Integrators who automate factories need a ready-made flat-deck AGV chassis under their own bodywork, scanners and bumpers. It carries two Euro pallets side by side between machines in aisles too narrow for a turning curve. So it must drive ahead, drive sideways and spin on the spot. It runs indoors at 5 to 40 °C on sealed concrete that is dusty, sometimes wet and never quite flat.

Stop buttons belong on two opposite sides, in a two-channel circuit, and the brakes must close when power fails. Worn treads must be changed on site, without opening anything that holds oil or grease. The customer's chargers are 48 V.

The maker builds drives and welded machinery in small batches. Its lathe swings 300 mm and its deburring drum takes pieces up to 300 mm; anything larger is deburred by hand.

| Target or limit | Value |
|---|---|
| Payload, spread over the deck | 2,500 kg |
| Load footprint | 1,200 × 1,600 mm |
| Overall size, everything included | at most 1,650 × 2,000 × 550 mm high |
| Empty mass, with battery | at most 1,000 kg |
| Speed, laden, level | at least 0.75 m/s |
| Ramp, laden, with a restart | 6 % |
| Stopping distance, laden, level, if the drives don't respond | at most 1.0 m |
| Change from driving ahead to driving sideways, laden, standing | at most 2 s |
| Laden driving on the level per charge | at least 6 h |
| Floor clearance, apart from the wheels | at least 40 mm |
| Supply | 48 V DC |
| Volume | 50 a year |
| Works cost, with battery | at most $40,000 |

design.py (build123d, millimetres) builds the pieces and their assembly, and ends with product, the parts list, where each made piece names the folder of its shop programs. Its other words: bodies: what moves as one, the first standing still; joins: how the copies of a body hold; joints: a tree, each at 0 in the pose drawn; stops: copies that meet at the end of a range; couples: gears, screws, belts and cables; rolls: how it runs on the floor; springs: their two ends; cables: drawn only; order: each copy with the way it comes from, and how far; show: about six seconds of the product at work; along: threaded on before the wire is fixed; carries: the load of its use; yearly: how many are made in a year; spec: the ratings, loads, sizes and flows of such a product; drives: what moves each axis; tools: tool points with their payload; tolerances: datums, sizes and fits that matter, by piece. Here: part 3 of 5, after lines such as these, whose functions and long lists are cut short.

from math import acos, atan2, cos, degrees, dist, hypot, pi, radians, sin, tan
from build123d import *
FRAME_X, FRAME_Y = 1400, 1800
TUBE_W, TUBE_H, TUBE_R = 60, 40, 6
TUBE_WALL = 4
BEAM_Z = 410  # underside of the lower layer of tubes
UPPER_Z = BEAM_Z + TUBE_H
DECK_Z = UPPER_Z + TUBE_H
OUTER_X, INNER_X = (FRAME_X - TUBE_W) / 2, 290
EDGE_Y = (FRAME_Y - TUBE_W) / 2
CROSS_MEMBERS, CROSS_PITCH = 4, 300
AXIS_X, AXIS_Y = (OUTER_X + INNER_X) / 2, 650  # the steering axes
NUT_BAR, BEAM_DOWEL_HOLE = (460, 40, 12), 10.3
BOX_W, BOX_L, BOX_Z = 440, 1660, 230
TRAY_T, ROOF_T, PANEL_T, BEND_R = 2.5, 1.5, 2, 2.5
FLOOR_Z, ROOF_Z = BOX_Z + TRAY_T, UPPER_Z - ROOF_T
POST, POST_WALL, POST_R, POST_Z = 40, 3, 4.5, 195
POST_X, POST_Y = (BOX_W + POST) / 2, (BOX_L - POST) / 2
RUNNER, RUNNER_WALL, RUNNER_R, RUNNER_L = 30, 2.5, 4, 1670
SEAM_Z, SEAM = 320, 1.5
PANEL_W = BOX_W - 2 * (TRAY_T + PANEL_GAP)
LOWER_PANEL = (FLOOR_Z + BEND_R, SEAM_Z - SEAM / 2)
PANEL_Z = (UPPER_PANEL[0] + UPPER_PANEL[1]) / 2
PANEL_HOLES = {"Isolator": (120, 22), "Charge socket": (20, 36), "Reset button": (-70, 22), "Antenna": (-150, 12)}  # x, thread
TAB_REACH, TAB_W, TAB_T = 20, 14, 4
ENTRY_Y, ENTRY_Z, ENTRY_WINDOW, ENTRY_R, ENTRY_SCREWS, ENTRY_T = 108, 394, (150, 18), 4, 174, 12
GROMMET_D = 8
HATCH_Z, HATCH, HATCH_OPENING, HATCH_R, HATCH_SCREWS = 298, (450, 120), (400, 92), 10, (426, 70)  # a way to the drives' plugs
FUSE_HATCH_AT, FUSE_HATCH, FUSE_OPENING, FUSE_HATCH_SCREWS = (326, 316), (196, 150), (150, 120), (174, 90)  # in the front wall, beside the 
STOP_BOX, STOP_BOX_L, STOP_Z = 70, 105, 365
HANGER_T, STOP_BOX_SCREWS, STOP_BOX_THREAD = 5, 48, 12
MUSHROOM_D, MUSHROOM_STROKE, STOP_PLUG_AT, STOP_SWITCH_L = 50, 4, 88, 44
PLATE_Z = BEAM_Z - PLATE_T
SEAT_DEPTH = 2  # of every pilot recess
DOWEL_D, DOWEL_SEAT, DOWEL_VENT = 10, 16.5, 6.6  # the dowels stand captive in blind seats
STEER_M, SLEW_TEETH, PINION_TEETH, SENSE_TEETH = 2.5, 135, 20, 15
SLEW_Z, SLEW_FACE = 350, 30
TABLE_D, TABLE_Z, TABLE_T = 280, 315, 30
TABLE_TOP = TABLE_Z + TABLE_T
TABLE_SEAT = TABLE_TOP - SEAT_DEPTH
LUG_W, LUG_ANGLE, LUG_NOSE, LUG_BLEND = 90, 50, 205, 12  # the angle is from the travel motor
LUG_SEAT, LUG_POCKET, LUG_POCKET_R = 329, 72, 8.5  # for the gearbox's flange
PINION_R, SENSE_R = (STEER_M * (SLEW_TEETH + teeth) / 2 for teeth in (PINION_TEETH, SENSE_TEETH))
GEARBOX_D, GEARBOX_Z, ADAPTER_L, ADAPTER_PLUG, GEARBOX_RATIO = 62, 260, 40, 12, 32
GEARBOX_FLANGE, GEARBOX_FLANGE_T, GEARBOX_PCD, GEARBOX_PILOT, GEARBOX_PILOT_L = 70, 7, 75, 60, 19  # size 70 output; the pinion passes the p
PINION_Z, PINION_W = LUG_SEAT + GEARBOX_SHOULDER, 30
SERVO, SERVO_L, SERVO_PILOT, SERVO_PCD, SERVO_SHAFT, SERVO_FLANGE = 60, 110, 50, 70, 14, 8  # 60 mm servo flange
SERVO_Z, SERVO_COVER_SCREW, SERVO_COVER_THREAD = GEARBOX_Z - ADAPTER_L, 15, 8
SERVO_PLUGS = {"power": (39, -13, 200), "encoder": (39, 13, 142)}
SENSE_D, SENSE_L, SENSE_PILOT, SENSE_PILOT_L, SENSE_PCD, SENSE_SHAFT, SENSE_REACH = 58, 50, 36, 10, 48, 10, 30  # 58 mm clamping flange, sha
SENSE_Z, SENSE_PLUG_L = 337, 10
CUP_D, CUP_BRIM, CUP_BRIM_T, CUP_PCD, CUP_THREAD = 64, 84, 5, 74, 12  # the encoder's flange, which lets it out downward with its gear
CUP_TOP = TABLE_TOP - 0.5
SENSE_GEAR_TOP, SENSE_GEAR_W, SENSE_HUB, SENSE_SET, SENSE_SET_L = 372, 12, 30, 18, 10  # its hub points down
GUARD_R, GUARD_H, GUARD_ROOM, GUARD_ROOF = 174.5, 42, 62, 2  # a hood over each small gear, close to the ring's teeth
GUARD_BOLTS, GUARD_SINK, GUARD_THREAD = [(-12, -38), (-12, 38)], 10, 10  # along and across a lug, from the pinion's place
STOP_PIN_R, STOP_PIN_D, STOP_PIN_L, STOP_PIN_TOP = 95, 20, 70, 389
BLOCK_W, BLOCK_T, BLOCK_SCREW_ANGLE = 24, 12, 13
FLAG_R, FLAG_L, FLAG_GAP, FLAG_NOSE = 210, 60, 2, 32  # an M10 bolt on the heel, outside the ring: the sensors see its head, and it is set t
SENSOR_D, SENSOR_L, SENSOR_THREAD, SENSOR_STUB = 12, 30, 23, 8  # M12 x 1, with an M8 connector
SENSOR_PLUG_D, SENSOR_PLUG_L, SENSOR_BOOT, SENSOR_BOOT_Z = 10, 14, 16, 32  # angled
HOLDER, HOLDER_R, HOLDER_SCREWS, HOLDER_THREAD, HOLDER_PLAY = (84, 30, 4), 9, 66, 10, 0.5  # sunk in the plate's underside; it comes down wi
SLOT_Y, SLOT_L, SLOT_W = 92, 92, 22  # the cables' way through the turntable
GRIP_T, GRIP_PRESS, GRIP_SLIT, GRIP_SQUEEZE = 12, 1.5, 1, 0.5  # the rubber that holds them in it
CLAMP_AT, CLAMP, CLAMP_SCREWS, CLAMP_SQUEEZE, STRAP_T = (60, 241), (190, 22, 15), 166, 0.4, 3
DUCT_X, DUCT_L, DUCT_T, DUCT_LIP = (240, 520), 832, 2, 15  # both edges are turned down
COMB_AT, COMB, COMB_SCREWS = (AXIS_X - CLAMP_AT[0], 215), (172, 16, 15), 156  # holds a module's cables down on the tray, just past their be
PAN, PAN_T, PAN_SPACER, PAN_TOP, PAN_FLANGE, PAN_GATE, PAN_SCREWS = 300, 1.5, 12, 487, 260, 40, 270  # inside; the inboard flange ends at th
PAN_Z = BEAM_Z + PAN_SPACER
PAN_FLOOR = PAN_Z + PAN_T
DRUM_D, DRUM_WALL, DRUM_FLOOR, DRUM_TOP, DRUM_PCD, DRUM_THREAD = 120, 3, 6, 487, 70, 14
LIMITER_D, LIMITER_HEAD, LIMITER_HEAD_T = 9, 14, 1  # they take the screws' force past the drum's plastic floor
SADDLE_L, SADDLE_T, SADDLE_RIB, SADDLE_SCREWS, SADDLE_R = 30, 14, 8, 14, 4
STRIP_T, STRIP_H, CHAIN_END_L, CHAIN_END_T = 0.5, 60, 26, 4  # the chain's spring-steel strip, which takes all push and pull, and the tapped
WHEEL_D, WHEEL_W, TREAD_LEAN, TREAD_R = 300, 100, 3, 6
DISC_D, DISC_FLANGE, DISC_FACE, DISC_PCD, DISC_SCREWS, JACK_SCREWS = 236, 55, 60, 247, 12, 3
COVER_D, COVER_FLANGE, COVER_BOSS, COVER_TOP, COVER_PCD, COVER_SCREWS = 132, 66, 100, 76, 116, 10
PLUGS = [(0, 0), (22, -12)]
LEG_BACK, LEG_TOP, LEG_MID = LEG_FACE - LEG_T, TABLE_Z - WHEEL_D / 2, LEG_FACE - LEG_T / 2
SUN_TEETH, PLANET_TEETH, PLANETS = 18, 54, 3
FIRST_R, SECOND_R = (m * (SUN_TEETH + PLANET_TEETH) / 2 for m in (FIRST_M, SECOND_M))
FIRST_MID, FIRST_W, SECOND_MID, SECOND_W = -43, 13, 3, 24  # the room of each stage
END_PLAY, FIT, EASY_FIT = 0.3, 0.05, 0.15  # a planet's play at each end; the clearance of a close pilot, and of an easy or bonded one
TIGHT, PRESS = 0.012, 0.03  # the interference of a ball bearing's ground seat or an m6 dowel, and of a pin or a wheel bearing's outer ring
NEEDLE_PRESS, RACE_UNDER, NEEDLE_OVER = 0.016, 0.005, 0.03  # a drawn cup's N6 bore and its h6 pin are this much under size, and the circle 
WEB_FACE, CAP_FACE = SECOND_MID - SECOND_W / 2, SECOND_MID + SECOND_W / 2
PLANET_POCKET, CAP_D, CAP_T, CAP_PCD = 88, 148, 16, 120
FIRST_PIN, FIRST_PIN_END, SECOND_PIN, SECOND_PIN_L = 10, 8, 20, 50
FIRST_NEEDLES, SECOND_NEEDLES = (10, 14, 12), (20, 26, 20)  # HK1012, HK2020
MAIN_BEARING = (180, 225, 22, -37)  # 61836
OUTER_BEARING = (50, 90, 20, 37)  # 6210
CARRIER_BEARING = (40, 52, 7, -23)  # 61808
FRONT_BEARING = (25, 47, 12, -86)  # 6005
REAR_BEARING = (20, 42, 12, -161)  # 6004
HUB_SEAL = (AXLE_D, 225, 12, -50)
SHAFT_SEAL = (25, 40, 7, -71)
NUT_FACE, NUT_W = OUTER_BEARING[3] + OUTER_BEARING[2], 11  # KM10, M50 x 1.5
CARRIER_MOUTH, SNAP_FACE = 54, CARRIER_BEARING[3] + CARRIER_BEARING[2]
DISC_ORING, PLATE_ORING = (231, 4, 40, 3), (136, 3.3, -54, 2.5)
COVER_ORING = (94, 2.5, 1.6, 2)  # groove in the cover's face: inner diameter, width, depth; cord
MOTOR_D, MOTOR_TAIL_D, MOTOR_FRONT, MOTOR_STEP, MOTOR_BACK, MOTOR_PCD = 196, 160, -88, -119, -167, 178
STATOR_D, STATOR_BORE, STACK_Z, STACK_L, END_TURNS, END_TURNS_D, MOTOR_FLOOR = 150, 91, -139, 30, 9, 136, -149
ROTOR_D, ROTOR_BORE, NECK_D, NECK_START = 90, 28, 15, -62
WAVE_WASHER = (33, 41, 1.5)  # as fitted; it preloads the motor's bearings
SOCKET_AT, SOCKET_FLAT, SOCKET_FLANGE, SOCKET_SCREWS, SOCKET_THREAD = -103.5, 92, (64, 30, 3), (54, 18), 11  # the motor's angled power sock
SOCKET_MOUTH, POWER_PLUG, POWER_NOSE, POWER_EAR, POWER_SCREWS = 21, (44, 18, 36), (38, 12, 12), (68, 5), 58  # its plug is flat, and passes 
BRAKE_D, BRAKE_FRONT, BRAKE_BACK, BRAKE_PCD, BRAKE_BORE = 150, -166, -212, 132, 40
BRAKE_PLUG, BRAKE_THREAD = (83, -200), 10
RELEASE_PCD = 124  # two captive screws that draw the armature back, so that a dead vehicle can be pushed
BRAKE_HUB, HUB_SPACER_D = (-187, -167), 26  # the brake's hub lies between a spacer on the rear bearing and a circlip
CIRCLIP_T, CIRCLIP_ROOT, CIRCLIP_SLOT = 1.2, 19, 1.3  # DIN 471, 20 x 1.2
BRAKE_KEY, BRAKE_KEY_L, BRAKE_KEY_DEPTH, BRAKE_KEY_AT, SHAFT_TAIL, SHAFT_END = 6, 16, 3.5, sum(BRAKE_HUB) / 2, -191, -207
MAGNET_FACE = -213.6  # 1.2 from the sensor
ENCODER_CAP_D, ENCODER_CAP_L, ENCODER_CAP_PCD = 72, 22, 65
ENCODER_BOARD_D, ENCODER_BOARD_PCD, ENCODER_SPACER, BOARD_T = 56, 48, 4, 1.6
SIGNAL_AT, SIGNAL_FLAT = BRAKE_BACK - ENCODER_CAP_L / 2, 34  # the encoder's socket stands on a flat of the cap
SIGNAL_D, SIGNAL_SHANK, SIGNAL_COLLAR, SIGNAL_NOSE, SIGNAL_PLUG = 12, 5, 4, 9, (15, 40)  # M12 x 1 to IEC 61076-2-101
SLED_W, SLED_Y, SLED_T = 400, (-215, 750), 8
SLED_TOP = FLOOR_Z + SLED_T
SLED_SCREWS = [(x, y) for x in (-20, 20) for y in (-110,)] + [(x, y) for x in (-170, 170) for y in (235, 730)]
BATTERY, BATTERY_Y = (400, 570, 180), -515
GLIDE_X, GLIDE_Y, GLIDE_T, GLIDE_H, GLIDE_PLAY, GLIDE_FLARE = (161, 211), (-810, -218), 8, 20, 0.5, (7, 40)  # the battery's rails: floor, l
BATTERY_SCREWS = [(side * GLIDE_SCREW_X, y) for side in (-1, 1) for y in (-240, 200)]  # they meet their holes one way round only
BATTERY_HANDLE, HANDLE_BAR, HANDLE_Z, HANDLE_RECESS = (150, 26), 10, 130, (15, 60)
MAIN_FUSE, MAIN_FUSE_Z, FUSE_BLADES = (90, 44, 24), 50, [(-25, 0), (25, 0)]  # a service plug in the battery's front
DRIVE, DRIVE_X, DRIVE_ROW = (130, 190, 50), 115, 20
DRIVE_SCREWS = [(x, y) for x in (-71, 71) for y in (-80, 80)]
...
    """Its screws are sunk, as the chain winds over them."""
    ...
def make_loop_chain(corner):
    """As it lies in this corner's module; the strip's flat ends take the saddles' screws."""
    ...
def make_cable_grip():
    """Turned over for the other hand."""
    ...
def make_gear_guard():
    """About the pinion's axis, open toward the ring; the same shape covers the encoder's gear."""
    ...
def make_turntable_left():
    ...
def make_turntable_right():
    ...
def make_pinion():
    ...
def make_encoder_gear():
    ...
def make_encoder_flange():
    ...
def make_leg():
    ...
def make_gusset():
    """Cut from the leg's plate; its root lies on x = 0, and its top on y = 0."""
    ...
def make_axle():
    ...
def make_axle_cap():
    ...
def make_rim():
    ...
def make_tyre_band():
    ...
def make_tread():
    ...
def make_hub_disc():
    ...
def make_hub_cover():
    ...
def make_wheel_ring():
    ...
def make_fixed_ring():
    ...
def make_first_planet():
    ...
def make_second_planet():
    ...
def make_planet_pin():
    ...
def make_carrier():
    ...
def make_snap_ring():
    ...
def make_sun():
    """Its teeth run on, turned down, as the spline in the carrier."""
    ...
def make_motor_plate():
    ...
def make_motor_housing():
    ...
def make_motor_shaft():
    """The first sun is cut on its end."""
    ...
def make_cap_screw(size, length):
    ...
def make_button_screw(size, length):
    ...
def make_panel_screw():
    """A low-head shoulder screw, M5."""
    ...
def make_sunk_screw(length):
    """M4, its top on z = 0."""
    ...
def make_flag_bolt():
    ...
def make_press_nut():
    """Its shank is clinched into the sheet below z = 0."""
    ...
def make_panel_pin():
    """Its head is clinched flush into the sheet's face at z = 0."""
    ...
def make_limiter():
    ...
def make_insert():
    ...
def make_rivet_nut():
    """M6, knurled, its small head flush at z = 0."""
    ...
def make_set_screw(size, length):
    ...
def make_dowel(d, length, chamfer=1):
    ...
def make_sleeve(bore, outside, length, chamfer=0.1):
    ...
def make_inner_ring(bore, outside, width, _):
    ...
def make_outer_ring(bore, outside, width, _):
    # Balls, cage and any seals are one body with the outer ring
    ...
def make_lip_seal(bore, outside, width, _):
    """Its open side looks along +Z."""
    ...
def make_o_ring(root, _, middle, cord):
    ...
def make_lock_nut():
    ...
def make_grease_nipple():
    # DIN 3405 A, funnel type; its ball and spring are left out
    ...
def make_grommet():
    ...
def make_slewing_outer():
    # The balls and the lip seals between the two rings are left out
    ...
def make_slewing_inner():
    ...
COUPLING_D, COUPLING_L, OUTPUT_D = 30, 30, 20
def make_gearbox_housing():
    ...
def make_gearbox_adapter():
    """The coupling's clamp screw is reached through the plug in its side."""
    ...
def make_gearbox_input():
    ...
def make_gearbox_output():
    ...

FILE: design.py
def make_servo_case():
    """Its flange lies on z = 0, and it hangs below."""
    with BuildPart() as part:
        blocks(ORIGIN, SERVO, SERVO, -SERVO_L, 0, 4)
        blocks(circle_of(SERVO_PCD + 10, 4, 45), 18, 18, -SERVO_L, -SERVO_FLANGE, 4, mode=Mode.SUBTRACT)
        for seam in (-SERVO_FLANGE - 8, 38 - SERVO_L):
            with BuildSketch(Plane.XY.offset(seam)):
                Rectangle(SERVO, SERVO)
                Rectangle(SERVO - 1.6, SERVO - 1.6, mode=Mode.SUBTRACT)
            extrude(amount=1, mode=Mode.SUBTRACT)
        rounds(ORIGIN, SERVO_PILOT - FIT, 0, 3)
        holes(SERVO_BOLTS, CLEAR[5], -SERVO_FLANGE, 0)
        holes(ORIGIN, SERVO_SHAFT + 0.2, -100, 3)
        for x, y, z in SERVO_PLUGS.values():
            blocks([(x - 1, y)], 18, 14, z - SERVO_Z - 20, z - SERVO_Z, 2)
        for place in SERVO_COVER_SCREWS:
            holes(ORIGIN, 3, -SERVO_COVER_THREAD, 0, Plane(place))
    return part.part


def make_servo_shaft():
    with BuildPart() as part:
        turn([(0, -99.8), (SERVO_SHAFT, -99.8), (SERVO_SHAFT, COUPLING_L, LEAD), (0, COUPLING_L)])
    return part.part


def make_angle_encoder():
    with BuildPart() as part:
        turn([(0, -SENSE_L), (SENSE_D, -SENSE_L, 2), (SENSE_D, 0, LEAD), (SENSE_PILOT - FIT, 0), (SENSE_PILOT - FIT, SENSE_PILOT_L, LEAD), (SENSE_SHAFT + 0.2, SENSE_PILOT_L), (SENSE_SHAFT + 0.2, -20), (0, -20)])
        tapped(SENSE_BOLTS, 4, 0, -9)
        rounds(ORIGIN, 14, -SENSE_L - SENSE_PLUG_L, -SENSE_L)
    return part.part


def make_angle_encoder_shaft():
    with BuildPart() as part:
        turn([(0, -19.8), (SENSE_SHAFT, -19.8), (SENSE_SHAFT, SENSE_REACH, LEAD), (0, SENSE_REACH)])
        blocks([(SENSE_SHAFT / 2, 0)], 1, SENSE_SHAFT, SENSE_PILOT_L + 2, SENSE_REACH, mode=Mode.SUBTRACT)
    return part.part


def make_proximity_sensor():
    with BuildPart() as part:
        turn([(0, 0), (SENSOR_D, 0, LEAD), (SENSOR_D, SENSOR_THREAD), (SENSOR_STUB, SENSOR_THREAD), (SENSOR_STUB, SENSOR_L, LEAD), (0, SENSOR_L)])
    return part.part


def make_sensor_plug():
    """As it sits on its sensor; the lead leaves along +X."""
    with BuildPart() as part:
        rounds(ORIGIN, SENSOR_PLUG_D, SENSOR_THREAD, SENSOR_THREAD + SENSOR_PLUG_L)
        rounds([(0, SENSOR_BOOT_Z)], SENSOR_LEAD_D + 3, 0, SENSOR_BOOT, Plane.YZ)
        holes(ORIGIN, SENSOR_STUB, SENSOR_THREAD, SENSOR_L + 2)
    return part.part


def make_nut(size, across, height=4):
    with BuildPart() as part:
        hexagon(across, 0, height)
        holes(ORIGIN, size, 0, height)
    return part.part


# ---------------------------------------------------------------- Bought: travel motor
POWER_MOUTH = Pos(0, SOCKET_MOUTH, POWER_PLUG[1] / 2) * Rot(-90, 0, 0)  # the plug's place on its socket


def make_stator():
    top = STACK_Z + STACK_L
    with BuildPart() as part:
        turn([(STATOR_BORE, STACK_Z), (98, STACK_Z), (98, STACK_Z - END_TURNS, 3), (END_TURNS_D, STACK_Z - END_TURNS, 3), (END_TURNS_D, STACK_Z), (STATOR_D - EASY_FIT, STACK_Z, LEAD), (STATOR_D - EASY_FIT, top),
              (END_TURNS_D, top), (END_TURNS_D, top + END_TURNS, 3), (98, top + END_TURNS, 3), (98, top), (STATOR_BORE, top)])
    return part.part


def make_rotor():
    with BuildPart() as part:
        turn(ring_section(ROTOR_BORE, ROTOR_D, STACK_Z, STACK_Z + STACK_L))
        holes(circle_of(56, 6), 14, STACK_Z, STACK_Z + STACK_L)
    return part.part


def make_brake():
    with BuildPart() as part:
        turn([(BRAKE_BORE, BRAKE_BACK), (92, BRAKE_BACK), (92, BRAKE_BACK + 3), (106, BRAKE_BACK + 3), (106, BRAKE_BACK), (BRAKE_D, BRAKE_BACK, 2), (BRAKE_D, BRAKE_FRONT, LEAD),
              (BRAKE_BORE, BRAKE_FRONT), (BRAKE_BORE, -172), (116, -172), (116, -182), (BRAKE_BORE, -182)])
        groove(BRAKE_D - 6, 10, -177)
        groove(BRAKE_D - 3, 1, -190)
        holes(BRAKE_BOLTS, CLEAR[6], BRAKE_BACK, BRAKE_FRONT)
        tapped(ENCODER_CAP_BOLTS + ENCODER_BOARD_BOLTS, 3, BRAKE_BACK, BRAKE_THREAD)
        blocks([(0, BRAKE_PLUG[0] - 6)], 18, 12, BRAKE_PLUG[1] - 8, BRAKE_PLUG[1] + 8, 2)
        with Locations(*[(*spot, BRAKE_BACK - 2) for spot in circle_of(RELEASE_PCD, 2)]):
            add(make_cap_screw(6, 8), rotation=(180, 0, 0))
    return part.part


def make_brake_disc():
    back, front = BRAKE_HUB
    with BuildPart() as part:
        turn([(REAR_BEARING[0], back), (36, back), (36, -181.8), (115, -181.8), (115, -172.2), (36, -172.2), (36, front), (REAR_BEARING[0], front, LEAD)])
        blocks([(6.4, 0)], 12.8, BRAKE_KEY, back, front, mode=Mode.SUBTRACT)
    return part.part


def make_motor_socket():
    """Its flange lies on z = 0, and its mouth looks along +Y."""
    (width, height, _), (ears, ear_t) = POWER_PLUG, POWER_EAR
    mouth = Plane(POWER_MOUTH)
    with BuildPart() as part:
        blocks(ORIGIN, *SOCKET_FLANGE[:2], 0, SOCKET_FLANGE[2], 4)
        blocks(ORIGIN, width, height, -SOCKET_MOUTH - SOCKET_FLANGE[1] / 2, 0, 3, mouth)
        blocks(ORIGIN, ears, height, -ear_t, 0, 4, mouth)
        extrude(mouth * power_nose(), -POWER_NOSE[2] - 1, mode=Mode.SUBTRACT)
        holes(POWER_BOLTS, 4, -ear_t, 0, mouth)
        holes(SOCKET_BOLTS, CLEAR[4], 0, SOCKET_FLANGE[2])
    return part.part


def power_nose(play=0):
    """Two cut corners key it."""
    with BuildSketch() as sketch:
        Rectangle(POWER_NOSE[0] - play, POWER_NOSE[1] - play)
        chamfer(sketch.vertices().group_by(Axis.Y)[0], 3)
    return sketch.sketch


def make_motor_plug():
    """Its ears lie on z = 0; the cables are clamped in its far end."""
    (width, height, length), (ears, ear_t) = POWER_PLUG, POWER_EAR
    with BuildPart() as part:
        blocks(ORIGIN, width, height, 0, length, 3)
        blocks(ORIGIN, ears, height, 0, ear_t, 4)
        extrude(power_nose(EASY_FIT), -POWER_NOSE[2])
        chamfer(part.edges().group_by(Axis.Z)[0], LEAD)
        holes(POWER_BOLTS, CLEAR[4], 0, ear_t)
    return part.part


def make_encoder_socket():
    with BuildPart() as part:
        turn([(0, -SIGNAL_SHANK), (SIGNAL_D, -SIGNAL_SHANK, LEAD), (SIGNAL_D, SIGNAL_COLLAR + SIGNAL_NOSE, LEAD), (0, SIGNAL_COLLAR + SIGNAL_NOSE)])
        hexagon(SIGNAL_D + 3, 0, SIGNAL_COLLAR)
    return part.part


def make_encoder_plug():
    """Moulded on to its cable; its nut lies on z = 0."""
    d, length = SIGNAL_PLUG
    with BuildPart() as part:
        turn([(SIGNAL_D, 0), (d, 0, LEAD), (d, 0.7 * length), (d - 6, length), (0, length), (0, SIGNAL_NOSE + 2), (SIGNAL_D, SIGNAL_NOSE + 2)])
    return part.part


# ---------------------------------------------------------------- Bought: electrics
def make_battery():
    """Its poles point along +Y; handle and fuse are at the other end."""
    end, (wide, proud), (deep, high) = BATTERY[1] / 2, BATTERY_HANDLE, HANDLE_RECESS
    with BuildPart() as part:
        blocks(ORIGIN, *BATTERY[:2], 0, BATTERY[2], 10)
        tapped(BATTERY_SCREWS, 8, 0, 14)
        blocks([(0, DOCK_H)], *DOCK_BODY[:2], -end - POLE_BOSS, -end, 3, Plane.XZ)
        rounds([(DOCK_H, x) for x, _ in POLES.values()], POLE_D - FIT, end, end + POLE_L, UPWARD)
        blocks([(0, -end)], wide, 2 * proud, HANDLE_Z - HANDLE_BAR / 2, HANDLE_Z + HANDLE_BAR / 2, HANDLE_BAR)
        blocks([(0, HANDLE_Z)], wide - 2 * HANDLE_BAR, high, end - deep, end + proud - HANDLE_BAR, 5, Plane.XZ, Mode.SUBTRACT)
        holes([(x, MAIN_FUSE_Z) for x, _ in FUSE_BLADES], POLE_D, end - POLE_L, end, Plane.XZ)
        tapped([(x, MAIN_FUSE_Z) for x, _ in FUSE_BOLTS], 5, end, -10, Plane.XZ)
    return part.part


def make_main_fuse():
    width, depth, height = MAIN_FUSE
    with BuildPart() as part:
        blocks(ORIGIN, width + 4 * EAR, depth / 2, 0, EAR_T, 4)
        blocks(ORIGIN, width, depth, 0, height, 6)
        holes(FUSE_BOLTS, CLEAR[5], 0, EAR_T)
        rounds(FUSE_BLADES, POLE_D - FIT, 2 - POLE_L, 0)
    return part.part


def make_battery_socket():
    """Its flange lies on z = 0; its contacts float in it, and follow the poles."""
    with BuildPart() as part:
        blocks(ORIGIN, *DOCK_FLANGE[:2], 0, DOCK_FLANGE[2], 4)
        blocks(ORIGIN, *DOCK_BODY[:2], -DOCK_BODY[2], 0, 3)
        holes(DOCK_BOLTS, CLEAR[5], 0, DOCK_FLANGE[2])
        for x, _ in POLES.values():
            seat((x, 0), POLE_D, DOCK_FLANGE[2], -20)
    return part.part


def make_servo_drive():
    with BuildPart() as part:
        blocks(ORIGIN, DRIVE[0] + 24, DRIVE[1], 0, EAR_T, 4)
        blocks(ORIGIN, *DRIVE[:2], EAR_T, DRIVE[2], 3)
        holes(DRIVE_SCREWS, CLEAR[5], 0, EAR_T)
        blocks([(DRIVE_ROW, lane) for _, lane in LANES.values()], 20, LANE_PITCH - 2, DRIVE[2], DRIVE[2] + PLUG_H, 1)
        blocks(DRIVE_PLUGS.values(), 20, 24, DRIVE[2], DRIVE[2] + PLUG_H, 1)
    return part.part


def make_switchgear(name):
    _, (width, depth, height), terminals = SWITCHGEAR[name]
    with BuildPart() as part:
        blocks(ORIGIN, width + 4 * EAR, depth / 2, 0, EAR_T, 4)
        blocks(ORIGIN, width, depth, 0, height, 6)
        holes([(side * (width / 2 + EAR), 0) for side in (-1, 1)], CLEAR[5], 0, EAR_T)
        rounds(terminals.values(), 16, height, height + PLUG_H)
    return part.part


def make_rail():
    with BuildPart() as part:
        with BuildSketch(Plane.YZ):
            half = [(13.5, 0), (13.5, RAIL_H - 1), (RAIL_W / 2, RAIL_H - 1), (RAIL_W / 2, RAIL_H), (12.5, RAIL_H), (12.5, 1)]
            Polygon(*half, *[(-y, z) for y, z in half[::-1]], align=None)
        extrude(amount=RAIL_L / 2, both=True)
        holes([(side * RAIL_SCREWS / 2, 0) for side in (-1, 1)], CLEAR[5], 0, 1)
    return part.part


def make_rail_unit(name):
    _, (width, depth, height), terminals = RAIL_UNITS[name]
    with BuildPart() as part:
        blocks(ORIGIN, width, depth, 3, height, 2)
        blocks(ORIGIN, width, RAIL_W, RAIL_H - 1, RAIL_H, mode=Mode.SUBTRACT)
        blocks(ORIGIN, width, RAIL_W - 4, 3, RAIL_H, mode=Mode.SUBTRACT)
        blocks(terminals.values(), 14, 12, height, height + PLUG_H, 1)
    return part.part


def make_entry_frame():
    with BuildPart() as part:
        blocks(ORIGIN, ENTRY_SCREWS + 18, 36, 0, ENTRY_T, 6)
        holes([(side * ENTRY_SCREWS / 2, 0) for side in (-1, 1)], CLEAR[5], 0, ENTRY_T)
        for d, lane in LANES.values():
            holes([(lane, 0)], d, 0, ENTRY_T)
    return part.part


def make_panel_unit(name):
    """Its threaded neck goes through the panel, whose outside is z = 0, and takes a nut."""
    neck, (body, length, proud) = PANEL_HOLES[name][1], PANEL_UNITS[name]
    with BuildPart() as part:
        turn([(0, -PANEL_T - length), (body, -PANEL_T - length, 1), (body, -PANEL_T), (neck, -PANEL_T), (neck, proud, LEAD), (0, proud)])
        if name == "Isolator":
            blocks(ORIGIN, 17, 7, proud, proud + 24, 2)
        elif name == "Charge socket":
            holes([(-8, 0), (8, 0)], 9, 0, proud)
            holes([(0, -10), (0, 10)], 3, 0, proud)
        else:
            rounds(ORIGIN, neck - 4, proud, proud + (40 if name == "Antenna" else 3))
    return part.part


def make_stop_box():
    """Along Z from its back, which lies on the hanger; its lid takes the button."""
    with BuildPart() as part:
        blocks(ORIGIN, STOP_BOX, STOP_BOX, 0, STOP_BOX_L, 5)
        with BuildSketch(Plane.XY.offset(STOP_BOX_L - 30)):
            Rectangle(STOP_BOX, STOP_BOX)
            RectangleRounded(STOP_BOX - 2, STOP_BOX - 2, 4, mode=Mode.SUBTRACT)
        extrude(amount=1, mode=Mode.SUBTRACT)
        blocks(ORIGIN, STOP_BOX - 18, STOP_BOX - 18, 15, STOP_BOX_L - 6, 5, mode=Mode.SUBTRACT)
        holes(ORIGIN, 22, 15, STOP_BOX_L)
        holes(ORIGIN, 6, 0, 15)
        holes(ORIGIN, GROMMET_D + 1, 0, 4)
        tapped([(side * STOP_BOX_SCREWS / 2, 0) for side in (-1, 1)], 5, 0, STOP_BOX_THREAD)
        holes([(0, STOP_PLUG_AT)], 16, 0, STOP_BOX / 2, Plane.YZ)
    return part.part


def make_blanking_plug():
    with BuildPart() as part:
        turn([(0, -7), (16, -7, LEAD), (16, 0), (21, 0), (21, 3, 1), (0, 3)])
        blocks(ORIGIN, 12, 2, 1.5, 3, mode=Mode.SUBTRACT)
    return part.part


def make_stop_switch():
    with BuildPart() as part:
        turn([(0, -STOP_SWITCH_L), (20, -STOP_SWITCH_L), (20, -9), (22, -9), (22, 0), (30, 0), (30, 6, 1), (12.2, 6), (12.2, -10), (18.2, -10), (18.2, -12 - MUSHROOM_STROKE), (0, -12 - MUSHROOM_STROKE)])
    return part.part

def make_mushroom():
    with BuildPart() as part:
        with BuildSketch(Plane.XZ):
            with BuildLine():
                Polyline((0, 30), (0, -12), (9, -12), (9, -10), (6, -10), (6, 12), (MUSHROOM_D / 2, 12), (MUSHROOM_D / 2, 20))
                TangentArc((0, 30), (MUSHROOM_D / 2, 20), tangent=(1, 0))
            make_face()
        revolve(axis=Axis.Z)
    return part.part


# ---------------------------------------------------------------- Places
# corner: side in X, side in Y, steering angle as it stands
CORNERS = {"rear right": (-1, -1, -17), "front right": (1, -1, 27), "front left": (1, 1, -27), "rear left": (-1, 1, 27)}
HANDS = [sx * sy for sx, sy, _ in CORNERS.values()]
FLIP = Rot(180, 0, 0)
MODULE = [Pos(sx * AXIS_X, sy * AXIS_Y) * Rot(0, 0, 90 + 90 * sy) for sx, sy, _ in CORNERS.values()]
STEERED = [place * Rot(0, 0, angle) for place, (_, _, angle) in zip(MODULE, CORNERS.values())]
HUB = [place * Pos(0, 0, WHEEL_D / 2) * Rot(90, 0, 0) for place in STEERED]


def lug(reach, side):
    """On each turntable, X pointing away from the steering axis."""
    return [place * Rot(0, 0, 90 + side * hand * LUG_ANGLE) * Pos(reach, 0) for place, hand in zip(STEERED, HANDS)]


def meshed(lugs, side, teeth):
    """The same, turned so that the gear's teeth lie in the slewing ring's gaps."""
    rolled = [90 + side * hand * LUG_ANGLE + angle for hand, (_, _, angle) in zip(HANDS, CORNERS.values())]
    return [place * Rot(0, 0, 180 + (180 + angle * SLEW_TEETH) / teeth) for place, angle in zip(lugs, rolled)]


SERVO_LUG, SENSE_LUG = lug(PINION_R, 1), lug(SENSE_R, -1)
SERVO_AXIS = [place * Rot(0, 0, -45 * hand) for place, hand in zip(SERVO_LUG, HANDS)]  # its flats leave a key room at the gearbox's screws
GUARDED = [place for pair in zip(SERVO_LUG, lug(PINION_R, -1)) for place in pair]
PINION_AXIS, SENSE_AXIS = meshed(SERVO_LUG, 1, PINION_TEETH), meshed(SENSE_LUG, -1, SENSE_TEETH)
HALF_TURNS = [Rot(0, 0, 0), Rot(0, 0, 180)]
QUADRANTS = [(sx, sy) for sx, sy, _ in CORNERS.values()]
HANGER = [turned * Pos(-FRAME_X / 2, 0, BEAM_Z) for turned in HALF_TURNS]
STOP = [place * Location(Plane((STOP_BOX_L, 0, STOP_Z - BEAM_Z), x_dir=(0, -1, 0), z_dir=(-1, 0, 0))) for place in HANGER]
END = [turned * Pos(0, -BOX_L / 2) for turned in HALF_TURNS]
TAB = [end * Pos(side * POST_X, 0, SEAM_Z) * Rot(90, 0, 90 + 90 * side) for end in END for side in (-1, 1)]
ENTRY = [Location(Plane((sx * BOX_W / 2, sy * ENTRY_Y, ENTRY_Z), x_dir=(0, sx, 0), z_dir=(sx, 0, 0))) for sx, sy in QUADRANTS]
HATCHES = [Location(Plane((side * BOX_W / 2, 0, HATCH_Z), x_dir=(0, 1, 0), z_dir=(side, 0, 0))) for side in (-1, 1)]
FUSE_COVER = [Location(Plane((BOX_W / 2, *FUSE_HATCH_AT), x_dir=(0, 1, 0), z_dir=(1, 0, 0)))]
SLED = [Pos(0, 0, SLED_TOP)]
DOCK = [Pos(0, SLED_Y[0], SLED_TOP + DOCK_H) * Rot(90, 0, 0)]
SERVICE_PLUG = [Pos(0, BATTERY_Y - BATTERY[1] / 2, FLOOR_Z + GLIDE_T + MAIN_FUSE_Z) * Rot(90, 0, 0)]
CLAMPED = [place * Pos(*CLAMP_AT, RIBBON_Z) for place in MODULE]
PAN_SADDLE = [place * Location(Plane((PAN / 2 - SADDLE_T, SADDLE_L / 2, RIB_Z), x_dir=(0, 1, 0), z_dir=(1, 0, 0))) for place in MODULE]
DRUM_SADDLE = [place * Location(Plane((0, -DRUM_D / 2 - STRIP_T, RIB_Z), x_dir=(1, 0, 0), z_dir=(0, -1, 0))) for place in STEERED]
COMBS = [Pos(sx * COMB_AT[0], sy * COMB_AT[1], PLATE_Z) * Rot(0, 0, 90 + 90 * sy) for sx, sy in QUADRANTS]
SENSED = [place * Pos(x, y, PLATE_Z) * Rot(0, 0, 180 * (side >= 0)) for place in MODULE for (x, y), side in zip(SENSORS, SENSOR_LEADS.values())]
ON_MOTOR = Rot(-90, 0, 0)  # stands on top of the motor
MOTOR_SOCKET = [hub * Pos(0, SOCKET_FLAT, SOCKET_AT) * ON_MOTOR for hub in HUB]
MOTOR_PLUG = [place * POWER_MOUTH for place in MOTOR_SOCKET]
SIGNAL_SOCKET = [hub * Pos(0, SIGNAL_FLAT, SIGNAL_AT) * ON_MOTOR for hub in HUB]


def at(frames, z=0, spots=ORIGIN, turned=Rot(0, 0, 0)):
    return [frame * Pos(*spot, z) * turned for frame in frames for spot in spots]


def planets(radius, z):
    return [hub * Rot(0, 0, 360 * i / PLANETS) * Pos(radius, 0, z) * Rot(0, 0, 180 / PLANET_TEETH) for hub in HUB for i in range(PLANETS)]


def bearing_at(name, sizes):
    return {f"{name} inner": at(HUB, sizes[3]), f"{name} outer": at(HUB, sizes[3])}


WORLD = [Pos(0, 0, 0)]
PLACES = {
    "Outer beam": [turned * Pos(-OUTER_X, 0, BEAM_Z + TUBE_H / 2) * Rot(0, 0, 90) for turned in HALF_TURNS],
    "Inner beam": at(WORLD, BEAM_Z + TUBE_H / 2, [(-INNER_X, 0), (INNER_X, 0)], Rot(0, 0, 90)),
    "Edge tube": at(WORLD, UPPER_Z + TUBE_H / 2, [(0, -EDGE_Y), (0, EDGE_Y)]),
    "Side tube": at(HALF_TURNS, UPPER_Z + TUBE_H / 2, [(-OUTER_X, 0)], Rot(0, 0, 90)),
    "Cross member": at(WORLD, UPPER_Z + TUBE_H / 2, [(0, CROSS_PITCH * (i - (CROSS_MEMBERS - 1) / 2)) for i in range(CROSS_MEMBERS)]),
    "Deck plate": at(WORLD, DECK_Z),
    "Nut bar": at(MODULE, BEAM_Z + TUBE_WALL + NUT_BAR[2] / 2, FRAME_DOWELS, Rot(0, 0, 90)),
    "Post": at(HALF_TURNS, (POST_Z + UPPER_Z) / 2, [(-POST_X, -POST_Y), (POST_X, -POST_Y)]),
    "Runner": at(HALF_TURNS, BOX_Z - RUNNER / 2, [((RUNNER - BOX_W) / 2, 0)], Rot(0, 0, 90)),
    "Tray": at(WORLD, BOX_Z),
    "Roof": at(WORLD, ROOF_Z),
    "Lower panel": at(END, sum(LOWER_PANEL) / 2),
    "Upper panel": at(END[:1], PANEL_Z),
    "Switch panel": at(END[1:], PANEL_Z),
    "Panel screw": [Pos(side * BOX_W / 2, y, z) * Rot(0, 90 * side, 0) for side in (-1, 1) for y, z in PANEL_BOLTS],
    "Press nut": [Pos(side * (PANEL_W / 2 - PANEL_T), y, z) * Rot(0, -90 * side, 0) for side in (-1, 1) for y, z in PANEL_BOLTS],
    "Wall nut": [Pos(side * (BOX_W / 2 - TRAY_T), y, z) * Rot(0, -90 * side, 0) for side in (-1, 1) for y, z in WALL_NUTS],
    "Panel pin": [Pos(side * BOX_W / 2, y, z) * Rot(0, 90 * side, 0) for side in (-1, 1) for y, z in PANEL_PINS],
    "Hatch cover": HATCHES,
    "Hatch screw": at(HATCHES, PANEL_T, HATCH_HOLES),
    "Fuse cover nut": at(FUSE_COVER, -TRAY_T, FUSE_HATCH_HOLES, FLIP),
    "Fuse cover": FUSE_COVER,
    "Fuse cover screw": at(FUSE_COVER, PANEL_T, FUSE_HATCH_HOLES),
    "Rivet nut": TAB,
    "Clamp tab": TAB,
    "Tab screw": at(TAB, TAB_T),
    "Stop hanger": HANGER,
    "Hanger grommet": at(STOP, -HANGER_T, ORIGIN, FLIP),
    "Stop box": STOP,
    "Stop box screw": at(STOP, -HANGER_T, [(side * STOP_BOX_SCREWS / 2, 0) for side in (-1, 1)], FLIP),
    "Blanking plug": at(STOP, STOP_PLUG_AT, [(STOP_BOX / 2, 0)], Rot(0, 90, 0)),
    "Stop switch": at(STOP, STOP_BOX_L),
    "Mushroom": at(STOP, STOP_BOX_L),
    "Entry frame": ENTRY,
    "Entry screw": at(ENTRY, ENTRY_T, [(side * ENTRY_SCREWS / 2, 0) for side in (-1, 1)]),
    "Cable tray": at(HALF_TURNS, PLATE_Z, ORIGIN, FLIP),
    "Cable tray screw": at(HALF_TURNS, PLATE_Z - DUCT_T, DUCT_BOLTS, FLIP),
    "Cable comb": at(COMBS, 0, ORIGIN, Rot(90, 0, 0)),
    "Comb screw": at(COMBS, -DUCT_T, COMB_HOLES, FLIP),
    "Battery rail front": at(WORLD, FLOOR_Z),
    "Battery rail rear": at(WORLD, FLOOR_Z),
    "Battery rail screw": at(WORLD, BOX_Z, GLIDE_BOLTS, FLIP),
    "Battery": at(WORLD, FLOOR_Z + GLIDE_T, [(0, BATTERY_Y)]),
    "Main fuse": SERVICE_PLUG,
    "Main fuse screw": at(SERVICE_PLUG, EAR_T, FUSE_BOLTS),
    "Battery screw": at(WORLD, BOX_Z, BATTERY_BOLTS, FLIP),
    "Equipment plate": at(WORLD, FLOOR_Z),
    "Plate screw": at(WORLD, BOX_Z, SLED_SCREWS, FLIP),
    "Dock bracket": at(SLED, 0, [(0, SLED_Y[0] + BRACKET_L)], Rot(0, 0, -90)),
    "Bracket screw": at(SLED, BRACKET_T, BRACKET_BOLTS),
    "Battery socket": DOCK,
    "Socket screw": at(DOCK, DOCK_FLANGE[2], DOCK_BOLTS),
    "Lead post": at(SLED, 0, [(0, y) for y in LEAD_POST_YS], Rot(90, 0, 0)),
    "Lead post screw": at(SLED, LEAD_FOOT[1], LEAD_POST_BOLTS),
    "Servo drive": [Pos(sx * DRIVE_X, sy * ENTRY_Y, SLED_TOP) * Rot(0, 0, 90 - 90 * sx) for sx, sy in QUADRANTS],
    **{name: at(SLED, 0, spots) for name, (spots, _, _) in SWITCHGEAR.items()},
    "Unit screw": at(SLED, EAR_T, DRIVE_BOLTS + SWITCHGEAR_BOLTS),
    "Mounting rail": at(SLED, 0, [RAIL_AT]),
    "Rail screw": at(SLED, 1, RAIL_BOLTS),
    **{name: at(SLED, 0, [(RAIL_AT[0] + x, RAIL_AT[1])]) for name, (x, _, _) in RAIL_UNITS.items()},
    "Board spacer": at(SLED, 0, BOARD_BOLTS),
    "Control board": at(SLED, SPACER_H, [BOARD_AT]),
    "Board screw": at(SLED, SPACER_H + BOARD_T, BOARD_BOLTS),
    **{name + nut: at(WORLD, PANEL_Z, [(x, BOX_L / 2)], Rot(-90, 0, 0)) for name, (x, _) in PANEL_HOLES.items() for nut in ("", " nut")},
    "Wall grommet": at(HALF_TURNS, ENTRY_Z, [(-BOX_W / 2, 0)], Rot(0, -90, 0)),
    "Module plate": at(MODULE, PLATE_Z),
    "Module dowel": at(MODULE, BEAM_Z - DOWEL_SEAT, FRAME_DOWELS),
    "Module screw": at(MODULE, PLATE_Z + COUNTERBORE[12][1], FRAME_BOLTS, FLIP),
    "Stop block": at(MODULE, PLATE_Z + SEAT_DEPTH - BLOCK_T),
    "Block screw": at(MODULE, BEAM_Z, BLOCK_BOLTS),
    "Sensor holder": SENSED,
    "Holder screw": at(SENSED, 0, HOLDER_HOLES, FLIP),
    "Proximity sensor": SENSED,
    "Sensor nut": at(SENSED, HOLDER[2]),
    "Sensor plug": SENSED,
    "Cable clamp": [place * Rot(tilt, 0, 0) for place in CLAMPED for tilt in (-90, 90)],
    "Clamp strap": at(MODULE, RIBBON_Z + CLAMP[1], [CLAMP_AT]),
    "Clamp screw": at(MODULE, RIBBON_Z + CLAMP[1] + STRAP_T, CLAMP_BOLTS),
    "Pan spacer": at(MODULE, BEAM_Z, PAN_BOLTS),
    "Loop pan": at(MODULE, PAN_Z),
    "Pan screw": at(MODULE, PAN_FLOOR, PAN_BOLTS),
    **{f"Loop chain {corner}": [place] for corner, place in zip(CORNERS, MODULE)},
    "Cable drum": at(STEERED, TABLE_TOP),
    "Drum limiter": at(STEERED, TABLE_TOP, DRUM_BOLTS),
    "Drum screw": at(STEERED, TABLE_TOP + DRUM_FLOOR + LIMITER_HEAD_T, DRUM_BOLTS),
    "Drum insert": at(DRUM_SADDLE, -STRIP_T, SADDLE_BOLTS),
    "Pan saddle": PAN_SADDLE,
    "Drum saddle": DRUM_SADDLE,
    "Pan saddle screw": at(PAN_SADDLE, SADDLE_T + PAN_T, SADDLE_BOLTS),
    "Drum saddle screw": at(DRUM_SADDLE, SADDLE_T - COUNTERBORE[4][1], SADDLE_BOLTS),
    "Slewing ring outer": at(MODULE, SLEW_Z),
    "Outer ring screw": at(MODULE, BEAM_Z, SLEW_OUTER_BOLTS),
    "Slewing ring inner": at(STEERED, TABLE_SEAT),
    "Inner ring screw": at(STEERED, TABLE_Z + COUNTERBORE[10][1], SLEW_INNER_BOLTS, FLIP),
    "Turntable left": at(STEERED[::2], TABLE_Z),
    "Turntable right": at(STEERED[1::2], TABLE_Z),
    "Stop pin": at(STEERED, STOP_PIN_TOP - STOP_PIN_L, [(0, -STOP_PIN_R)]),
    "Flag bolt": at(STEERED, PLATE_Z - FLAG_GAP - HEX_HEAD, [(0, FLAG_R)]),
    "Flag nut": at(STEERED, TABLE_TOP, [(0, FLAG_R)]),
    "Cable grip": [place * Pos(0, SLOT_Y, TABLE_Z + GRIP_T / 2) * Rot(0, 90 - 90 * hand, 0) for place, hand in zip(STEERED, HANDS)],
    "Gear guard": at(GUARDED, TABLE_TOP),
    "Guard screw": at(GUARDED, TABLE_TOP + GUARD_H - GUARD_SINK, GUARD_BOLTS),
    "Leg dowel": at(STEERED, TABLE_Z - 15, LEG_DOWELS),
    "Leg screw": at(STEERED, TABLE_TOP - COUNTERBORE[12][1], LEG_BOLTS),
    "Gusset": [place * Location(Plane((x, -LEG_BACK, TABLE_Z), x_dir=(0, 1, 0), z_dir=(1, 0, 0))) for place in STEERED for x, _ in GUSSET_BOLTS],
    "Gusset screw": at(STEERED, TABLE_TOP, GUSSET_BOLTS),
    "Gearbox housing": at(SERVO_LUG, SERVO_Z),
    "Gearbox adapter": at(SERVO_AXIS, SERVO_Z),
    "Adapter plug": at(SERVO_AXIS, SERVO_Z + ADAPTER_PLUG, [(-SERVO / 2, 0)], Rot(0, -90, 0)),
    "Gearbox input": at(SERVO_AXIS, SERVO_Z),
    "Gearbox output": at(PINION_AXIS, SERVO_Z),
    "Gearbox screw": at(SERVO_LUG, LUG_SEAT - GEARBOX_FLANGE_T, GEARBOX_HOLES, FLIP),
    "Steering servo": at(SERVO_AXIS, SERVO_Z),
    "Steering servo shaft": at(SERVO_AXIS, SERVO_Z),
    "Servo cover screw": [place * screw for place in at(SERVO_AXIS, SERVO_Z) for screw in SERVO_COVER_SCREWS],
    "Servo screw": at(SERVO_AXIS, SERVO_Z - SERVO_FLANGE, SERVO_BOLTS, FLIP),
    "Pinion": at(PINION_AXIS, PINION_Z),
    "Pinion washer": at(PINION_AXIS, PINION_Z + PINION_W),
    "Pinion screw": at(PINION_AXIS, PINION_Z + PINION_W + 2.5),
    "Encoder flange": SENSE_LUG,
    "Encoder flange screw": at(SENSE_LUG, TABLE_Z - CUP_BRIM_T, CUP_HOLES, FLIP),
    "Angle encoder": at(SENSE_LUG, SENSE_Z),
    "Angle encoder shaft": at(SENSE_AXIS, SENSE_Z),
    "Angle encoder screw": at(SENSE_LUG, CUP_TOP - COUNTERBORE[4][1], SENSE_BOLTS),
    "Encoder gear": at(SENSE_AXIS, SENSE_GEAR_TOP, ORIGIN, FLIP),
    "Gear set screw": at(SENSE_AXIS, SENSE_GEAR_TOP - SENSE_SET, [(SENSE_SHAFT / 2 - 0.5 + SENSE_SET_L, 0)], Rot(0, 90, 0)),
    **{name: HUB for name in ("Leg", "Axle", "Axle cap", "Rim", "Tyre band", "Tread", "Hub disc", "Hub cover", "Wheel ring", "Fixed ring", "Carrier", "Sun", "Motor plate", "Motor housing",
                              "Motor shaft", "Stator", "Rotor", "Brake spacer", "Brake", "Brake disc", "Magnet holder", "Encoder cap")},
    **bearing_at("Main bearing", MAIN_BEARING), **bearing_at("Outer bearing", OUTER_BEARING), **bearing_at("Carrier bearing", CARRIER_BEARING),
    **bearing_at("Front bearing", FRONT_BEARING), **bearing_at("Rear bearing", REAR_BEARING),
    "Axle screw": at(HUB, LEG_BACK + COUNTERBORE[8][1], AXLE_BOLTS, FLIP),
    "Hub seal": at(HUB, HUB_SEAL[3]),
    "First planet": planets(FIRST_R, FIRST_MID),
    "First needle bearing": planets(FIRST_R, FIRST_MID - FIRST_NEEDLES[2] / 2),
    "Planet pin": at(HUB, 0, FIRST_PINS),
    "Carrier snap ring": at(HUB, SNAP_FACE),
    "Second planet": planets(SECOND_R, SECOND_MID),
    "Second needle bearing": planets(SECOND_R, SECOND_MID - SECOND_NEEDLES[2] / 2),
    "Axle pin": at(HUB, SECOND_MID - SECOND_PIN_L / 2, SECOND_PINS),
    "Axle cap screw": at(HUB, CAP_FACE + CAP_T - COUNTERBORE[10][1], CAP_BOLTS),
    "Wheel ring screw": at(HUB, WHEEL_RING[0][1] + COUNTERBORE[8][1], WHEEL_RING_BOLTS, FLIP),
    "Disc O-ring": at(HUB, DISC_ORING[2]),
    "Keeper screw": at(HUB, WHEEL_W / 2, KEEPER_BOLTS),
    "Disc screw": at(HUB, DISC_FLANGE, DISC_BOLTS),
    "Jack screw": at(HUB, WHEEL_W / 2 + 6, JACK_HOLES),
    "Lock nut": at(HUB, NUT_FACE),
    "Cover O-ring": at(HUB, DISC_FACE + COVER_ORING[2] / 2),
    "Cover screw": at(HUB, COVER_FLANGE, COVER_BOLTS),
    "Grease nipple": at(HUB, NIPPLE_SEAT),
    "Grease plug": at(HUB, COVER_TOP, PLUGS),  # the middle one opens on the nipple, and the other lets the old grease out; both go in with thread sealant
    "Plate O-ring": at(HUB, PLATE_ORING[2]),
    "Shaft seal": at(HUB, SHAFT_SEAL[3]),
    "Wave washer": at(HUB, REAR_FLOOR),  # drawn as a plain ring of its fitted height
    "Motor plate screw": at(HUB, LEG_BACK, MOTOR_PLATE_BOLTS),
    "Motor screw": at(HUB, MOTOR_STEP, MOTOR_BOLTS, FLIP),
    "Motor socket": MOTOR_SOCKET,
    "Motor socket screw": at(MOTOR_SOCKET, SOCKET_FLANGE[2], SOCKET_BOLTS),
    "Motor plug": MOTOR_PLUG,
    "Motor plug screw": at(MOTOR_PLUG, POWER_EAR[1], POWER_BOLTS),
    "Brake key": at(HUB, BRAKE_KEY_AT, [(REAR_BEARING[0] / 2 - BRAKE_KEY_DEPTH, 0)]),
    "Brake circlip": at(HUB, BRAKE_HUB[0] - CIRCLIP_T),
    "Brake screw": at(HUB, BRAKE_BACK, BRAKE_BOLTS, FLIP),
    "Magnet": at(HUB, MAGNET_FACE),  # magnetised across its diameter
    "Encoder spacer": at(HUB, BRAKE_BACK - ENCODER_SPACER, ENCODER_BOARD_BOLTS),
    "Encoder board": at(HUB, BRAKE_BACK - ENCODER_SPACER, ORIGIN, Rot(0, 180, 0)),
    "Encoder board screw": at(HUB, BRAKE_BACK - ENCODER_SPACER - BOARD_T, ENCODER_BOARD_BOLTS, FLIP),
    "Encoder cap screw": at(HUB, BRAKE_BACK - ENCODER_CAP_L, ENCODER_CAP_BOLTS, FLIP),
    "Encoder socket": SIGNAL_SOCKET,
    "Encoder plug": at(SIGNAL_SOCKET, SIGNAL_COLLAR),
}


def copies(name, piece):
    return [place * piece for place in PLACES[name]]


if __name__ == "__main__":
    assembly = Compound(children=[
        *copies("Outer beam", make_outer_beam()),  # Outer beam
        *copies("Inner beam", make_inner_beam()),  # Inner beam
        *copies("Edge tube", make_edge_tube()),  # Edge tube
        *copies("Side tube", make_side_tube()),  # Side tube
        *copies("Cross member", make_cross_member()),  # Cross member
        *copies("Deck plate", make_deck_plate()),  # Deck plate
        *copies("Nut bar", make_nut_bar()),  # Nut bar
        *copies("Post", make_post()),  # Post
        *copies("Runner", make_runner()),  # Runner
        *copies("Tray", make_tray()),  # Tray
        *copies("Roof", make_roof()),  # Roof
        *copies("Lower panel", make_lower_panel()),  # Lower panel
        *copies("Upper panel", make_upper_panel()),  # Upper panel
        *copies("Switch panel", make_switch_panel()),  # Switch panel
        *copies("Panel screw", make_panel_screw()),  # Panel screw
        *copies("Press nut", make_press_nut()),  # Press nut
        *copies("Wall nut", make_press_nut()),  # Wall nut
        *copies("Panel pin", make_panel_pin()),  # Panel pin
        *copies("Hatch cover", make_hatch_cover()),  # Hatch cover
        *copies("Hatch screw", make_button_screw(5, 8)),  # Hatch screw
        *copies("Fuse cover nut", make_press_nut()),  # Fuse cover nut
        *copies("Fuse cover", make_fuse_cover()),  # Fuse cover
        *copies("Fuse cover screw", make_button_screw(5, 8)),  # Fuse cover screw
        *copies("Rivet nut", make_rivet_nut()),  # Rivet nut
        *copies("Clamp tab", make_clamp_tab()),  # Clamp tab
        *copies("Tab screw", make_button_screw(6, 16)),  # Tab screw
        *copies("Stop hanger", make_stop_hanger()),  # Stop hanger
        *copies("Hanger grommet", make_grommet()),  # Hanger grommet
        *copies("Stop box", make_stop_box()),  # Stop box
        *copies("Stop box screw", make_button_screw(5, 16)),  # Stop box screw
        *copies("Blanking plug", make_blanking_plug()),  # Blanking plug
        *copies("Stop switch", make_stop_switch()),  # Stop switch
        *copies("Mushroom", make_mushroom()),  # Mushroom
        *copies("Entry frame", make_entry_frame()),  # Entry frame
        *copies("Entry screw", make_cap_screw(5, 18)),  # Entry screw

        *copies("Cable tray", make_cable_tray()),  # Cable tray
        *copies("Cable tray screw", make_button_screw(6, 12)),  # Cable tray screw
        *copies("Cable comb", make_cable_comb()),  # Cable comb
        *copies("Comb screw", make_button_screw(5, 16)),  # Comb screw
        *copies("Battery rail front", make_battery_rail_front()),  # Battery rail front
        *copies("Battery rail rear", make_battery_rail_rear()),  # Battery rail rear
        *copies("Battery rail screw", make_cap_screw(5, 10)),  # Battery rail screw
        *copies("Battery", make_battery()),  # Battery
        *copies("Battery screw", make_cap_screw(8, 20)),  # Battery screw
        *copies("Equipment plate", make_equipment_plate()),  # Equipment plate
        *copies("Plate screw", make_cap_screw(6, 10)),  # Plate screw
        *copies("Dock bracket", make_dock_bracket()),  # Dock bracket
        *copies("Bracket screw", make_cap_screw(5, 12)),  # Bracket screw
        *copies("Battery socket", make_battery_socket()),  # Battery socket
        *copies("Socket screw", make_cap_screw(5, 10)),  # Socket screw
        *copies("Lead post", make_lead_post()),  # Lead post
        *copies("Lead post screw", make_cap_screw(5, 18)),  # Lead post screw
        *copies("Servo drive", make_servo_drive()),  # Servo drive
        *copies("Distribution block", make_switchgear("Distribution block")),  # Distribution block
        *copies("Contactor", make_switchgear("Contactor")),  # Contactor
        *copies("Precharge relay", make_switchgear("Precharge relay")),  # Precharge relay
        *copies("Control fuse", make_switchgear("Control fuse")),  # Control fuse
        *copies("Main fuse", make_main_fuse()),  # Main fuse
        *copies("Main fuse screw", make_cap_screw(5, 10)),  # Main fuse screw
        *copies("Brake chopper", make_switchgear("Brake chopper")),  # Brake chopper
        *copies("Converter", make_switchgear("Converter")),  # Converter
        *copies("Unit screw", make_cap_screw(5, 10)),  # Unit screw
        *copies("Mounting rail", make_rail()),  # Mounting rail
        *copies("Rail screw", make_button_screw(5, 8)),  # Rail screw
        *copies("Safety relay", make_rail_unit("Safety relay")),  # Safety relay
        *copies("Brake relay", make_rail_unit("Brake relay")),  # Brake relay
        *copies("Radio receiver", make_rail_unit("Radio receiver")),  # Radio receiver
        *copies("Board spacer", make_sleeve(3.2, 6, SPACER_H)),  # Board spacer
        *copies("Control board", make_control_board()),  # Control board
        *copies("Board screw", make_cap_screw(3, 16)),  # Board screw
        *copies("Isolator", make_panel_unit("Isolator")),  # Isolator
        *copies("Isolator nut", make_nut(22, 30)),  # Isolator nut
        *copies("Charge socket", make_panel_unit("Charge socket")),  # Charge socket
        *copies("Charge socket nut", make_nut(36, 46)),  # Charge socket nut
        *copies("Reset button", make_panel_unit("Reset button")),  # Reset button
        *copies("Reset button nut", make_nut(22, 30)),  # Reset button nut
        *copies("Antenna", make_panel_unit("Antenna")),  # Antenna
        *copies("Antenna nut", make_nut(12, 17)),  # Antenna nut
        *copies("Wall grommet", make_grommet()),  # Wall grommet
        *copies("Module plate", make_module_plate()),  # Module plate
        *copies("Module dowel", make_dowel(DOWEL_D + TIGHT, 20)),  # Module dowel
        *copies("Module screw", make_cap_screw(12, 25)),  # Module screw
        *copies("Stop block", make_stop_block()),  # Stop block
        *copies("Block screw", make_cap_screw(8, 30)),  # Block screw
        *copies("Sensor holder", make_sensor_holder()),  # Sensor holder
        *copies("Holder screw", make_sunk_screw(12)),  # Holder screw
        *copies("Proximity sensor", make_proximity_sensor()),  # Proximity sensor
        *copies("Sensor nut", make_nut(SENSOR_D, 17)),  # Sensor nut
        *copies("Sensor plug", make_sensor_plug()),  # Sensor plug
        *copies("Cable clamp", make_cable_clamp()),  # Cable clamp
        *copies("Clamp strap", make_clamp_strap()),  # Clamp strap
        *copies("Clamp screw", make_cap_screw(6, 60)),  # Clamp screw
        *copies("Pan spacer", make_sleeve(6.4, 12, PAN_SPACER)),  # Pan spacer
        *copies("Loop pan", make_loop_pan()),  # Loop pan
        *copies("Pan screw", make_button_screw(6, 25)),  # Pan screw
        *copies("Loop chain rear right", make_loop_chain("rear right")),  # Loop chain rear right
        *copies("Loop chain front right", make_loop_chain("front right")),  # Loop chain front right
        *copies("Loop chain front left", make_loop_chain("front left")),  # Loop chain front left
        *copies("Loop chain rear left", make_loop_chain("rear left")),  # Loop chain rear left
        *copies("Cable drum", make_cable_drum()),  # Cable drum
        *copies("Drum limiter", make_limiter()),  # Drum limiter
        *copies("Drum screw", make_button_screw(6, 16)),  # Drum screw
        *copies("Drum insert", make_insert()),  # Drum insert
        *copies("Pan saddle", make_pan_saddle()),  # Pan saddle
        *copies("Drum saddle", make_drum_saddle()),  # Drum saddle
        *copies("Pan saddle screw", make_button_screw(4, 20)),  # Pan saddle screw
        *copies("Drum saddle screw", make_cap_screw(4, 16)),  # Drum saddle screw
        *copies("Slewing ring outer", make_slewing_outer()),  # Slewing ring outer
        *copies("Outer ring screw", make_cap_screw(10, 35)),  # Outer ring screw
        *copies("Slewing ring inner", make_slewing_inner()),  # Slewing ring inner
        *copies("Inner ring screw", make_cap_screw(10, 35)),  # Inner ring screw
        *copies("Turntable left", make_turntable_left()),  # Turntable left
        *copies("Turntable right", make_turntable_right()),  # Turntable right
        *copies("Stop pin", make_dowel(STOP_PIN_D + TIGHT, STOP_PIN_L)),  # Stop pin
        *copies("Flag bolt", make_flag_bolt()),  # Flag bolt
        *copies("Flag nut", make_nut(10, HEX_AF, HEX_NUT)),  # Flag nut
        *copies("Cable grip", make_cable_grip()),  # Cable grip
        *copies("Gear guard", make_gear_guard()),  # Gear guard
        *copies("Guard screw", make_cap_screw(4, 40)),  # Guard screw
        *copies("Leg dowel", make_dowel(DOWEL_D + TIGHT, 30)),  # Leg dowel
        *copies("Leg screw", make_cap_screw(12, 40)),  # Leg screw
        *copies("Gusset screw", make_cap_screw(12, 50)),  # Gusset screw
        *copies("Gearbox housing", make_gearbox_housing()),  # Gearbox housing
        *copies("Gearbox adapter", make_gearbox_adapter()),  # Gearbox adapter
        *copies("Adapter plug", make_button_screw(6, 6)),  # Adapter plug
        *copies("Gearbox input", make_gearbox_input()),  # Gearbox input
        *copies("Gearbox output", make_gearbox_output()),  # Gearbox output
        *copies("Gearbox screw", make_cap_screw(5, 20)),  # Gearbox screw
        *copies("Steering servo", make_servo_case()),  # Steering servo
        *copies("Steering servo shaft", make_servo_shaft()),  # Steering servo shaft
        *copies("Servo cover screw", make_button_screw(3, 6)),  # Servo cover screw
        *copies("Servo screw", make_cap_screw(5, 16)),  # Servo screw
        *copies("Pinion", make_pinion()),  # Pinion
        *copies("Pinion washer", make_sleeve(5.3, 24, 2.5)),  # Pinion washer
        *copies("Pinion screw", make_button_screw(5, 12)),  # Pinion screw
        *copies("Encoder flange", make_encoder_flange()),  # Encoder flange
        *copies("Encoder flange screw", make_cap_screw(4, 14)),  # Encoder flange screw
        *copies("Angle encoder", make_angle_encoder()),  # Angle encoder
        *copies("Angle encoder shaft", make_angle_encoder_shaft()),  # Angle encoder shaft
        *copies("Angle encoder screw", make_cap_screw(4, 10)),  # Angle encoder screw
        *copies("Encoder gear", make_encoder_gear()),  # Encoder gear
        *copies("Gear set screw", make_set_screw(4, SENSE_SET_L)),  # Gear set screw
        *copies("Leg", make_leg()),  # Leg
        *copies("Gusset", make_gusset()),  # Gusset
        *copies("Axle", make_axle()),  # Axle
        *copies("Axle screw", make_cap_screw(8, 30)),  # Axle screw
        *copies("Rim", make_rim()),  # Rim
        *copies("Tyre band", make_tyre_band()),  # Tyre band
        *copies("Tread", make_tread()),  # Tread
        *copies("Main bearing inner", make_inner_ring(*MAIN_BEARING)),  # Main bearing inner
        *copies("Main bearing outer", make_outer_ring(*MAIN_BEARING)),  # Main bearing outer
        *copies("Hub seal", make_lip_seal(*HUB_SEAL)),  # Hub seal
        *copies("Carrier bearing inner", make_inner_ring(*CARRIER_BEARING)),  # Carrier bearing inner
        *copies("Carrier bearing outer", make_outer_ring(*CARRIER_BEARING)),  # Carrier bearing outer
        *copies("Carrier", make_carrier()),  # Carrier
        *copies("Carrier snap ring", make_snap_ring()),  # Carrier snap ring
        *copies("Planet pin", make_planet_pin()),  # Planet pin
        *copies("First planet", make_first_planet()),  # First planet
        *copies("First needle bearing", make_sleeve(FIRST_NEEDLES[0] + NEEDLE_OVER, *FIRST_NEEDLES[1:], 0.3)),  # First needle bearing
        *copies("Fixed ring", make_fixed_ring()),  # Fixed ring
        *copies("Sun", make_sun()),  # Sun
        *copies("Axle pin", make_dowel(SECOND_PIN - RACE_UNDER, SECOND_PIN_L)),  # Axle pin
        *copies("Second planet", make_second_planet()),  # Second planet
        *copies("Second needle bearing", make_sleeve(SECOND_NEEDLES[0] + NEEDLE_OVER, *SECOND_NEEDLES[1:], 0.3)),  # Second needle bearing
        *copies("Axle cap", make_axle_cap()),  # Axle cap
        *copies("Axle cap screw", make_cap_screw(10, 25)),  # Axle cap screw
        *copies("Wheel ring", make_wheel_ring()),  # Wheel ring
        *copies("Wheel ring screw", make_cap_screw(8, 45)),  # Wheel ring screw
        *copies("Hub disc", make_hub_disc()),  # Hub disc
        *copies("Disc O-ring", make_o_ring(*DISC_ORING)),  # Disc O-ring
        *copies("Keeper screw", make_sunk_screw(12)),  # Keeper screw
        *copies("Disc screw", make_cap_screw(6, 20)),  # Disc screw
        *copies("Jack screw", make_set_screw(6, 6)),  # Jack screw
        *copies("Outer bearing inner", make_inner_ring(*OUTER_BEARING)),  # Outer bearing inner
        *copies("Outer bearing outer", make_outer_ring(*OUTER_BEARING)),  # Outer bearing outer
        *copies("Lock nut", make_lock_nut()),  # Lock nut
        *copies("Hub cover", make_hub_cover()),  # Hub cover
        *copies("Cover O-ring", make_o_ring(*COVER_ORING)),  # Cover O-ring
        *copies("Cover screw", make_cap_screw(6, 16)),  # Cover screw
        *copies("Grease nipple", make_grease_nipple()),  # Grease nipple
        *copies("Grease plug", make_button_screw(6, 6)),  # Grease plug
        *copies("Motor plate", make_motor_plate()),  # Motor plate
        *copies("Plate O-ring", make_o_ring(*PLATE_ORING)),  # Plate O-ring
        *copies("Shaft seal", make_lip_seal(*SHAFT_SEAL)),  # Shaft seal
        *copies("Motor shaft", make_motor_shaft()),  # Motor shaft
        *copies("Front bearing inner", make_inner_ring(*FRONT_BEARING)),  # Front bearing inner
        *copies("Front bearing outer", make_outer_ring(*FRONT_BEARING)),  # Front bearing outer
        *copies("Rear bearing inner", make_inner_ring(*REAR_BEARING)),  # Rear bearing inner
        *copies("Rear bearing outer", make_outer_ring(*REAR_BEARING)),  # Rear bearing outer
        *copies("Rotor", make_rotor()),  # Rotor
        *copies("Stator", make_stator()),  # Stator
        *copies("Motor housing", make_motor_housing()),  # Motor housing
        *copies("Wave washer", make_sleeve(*WAVE_WASHER)),  # Wave washer
        *copies("Motor plate screw", make_sunk_screw(16)),  # Motor plate screw
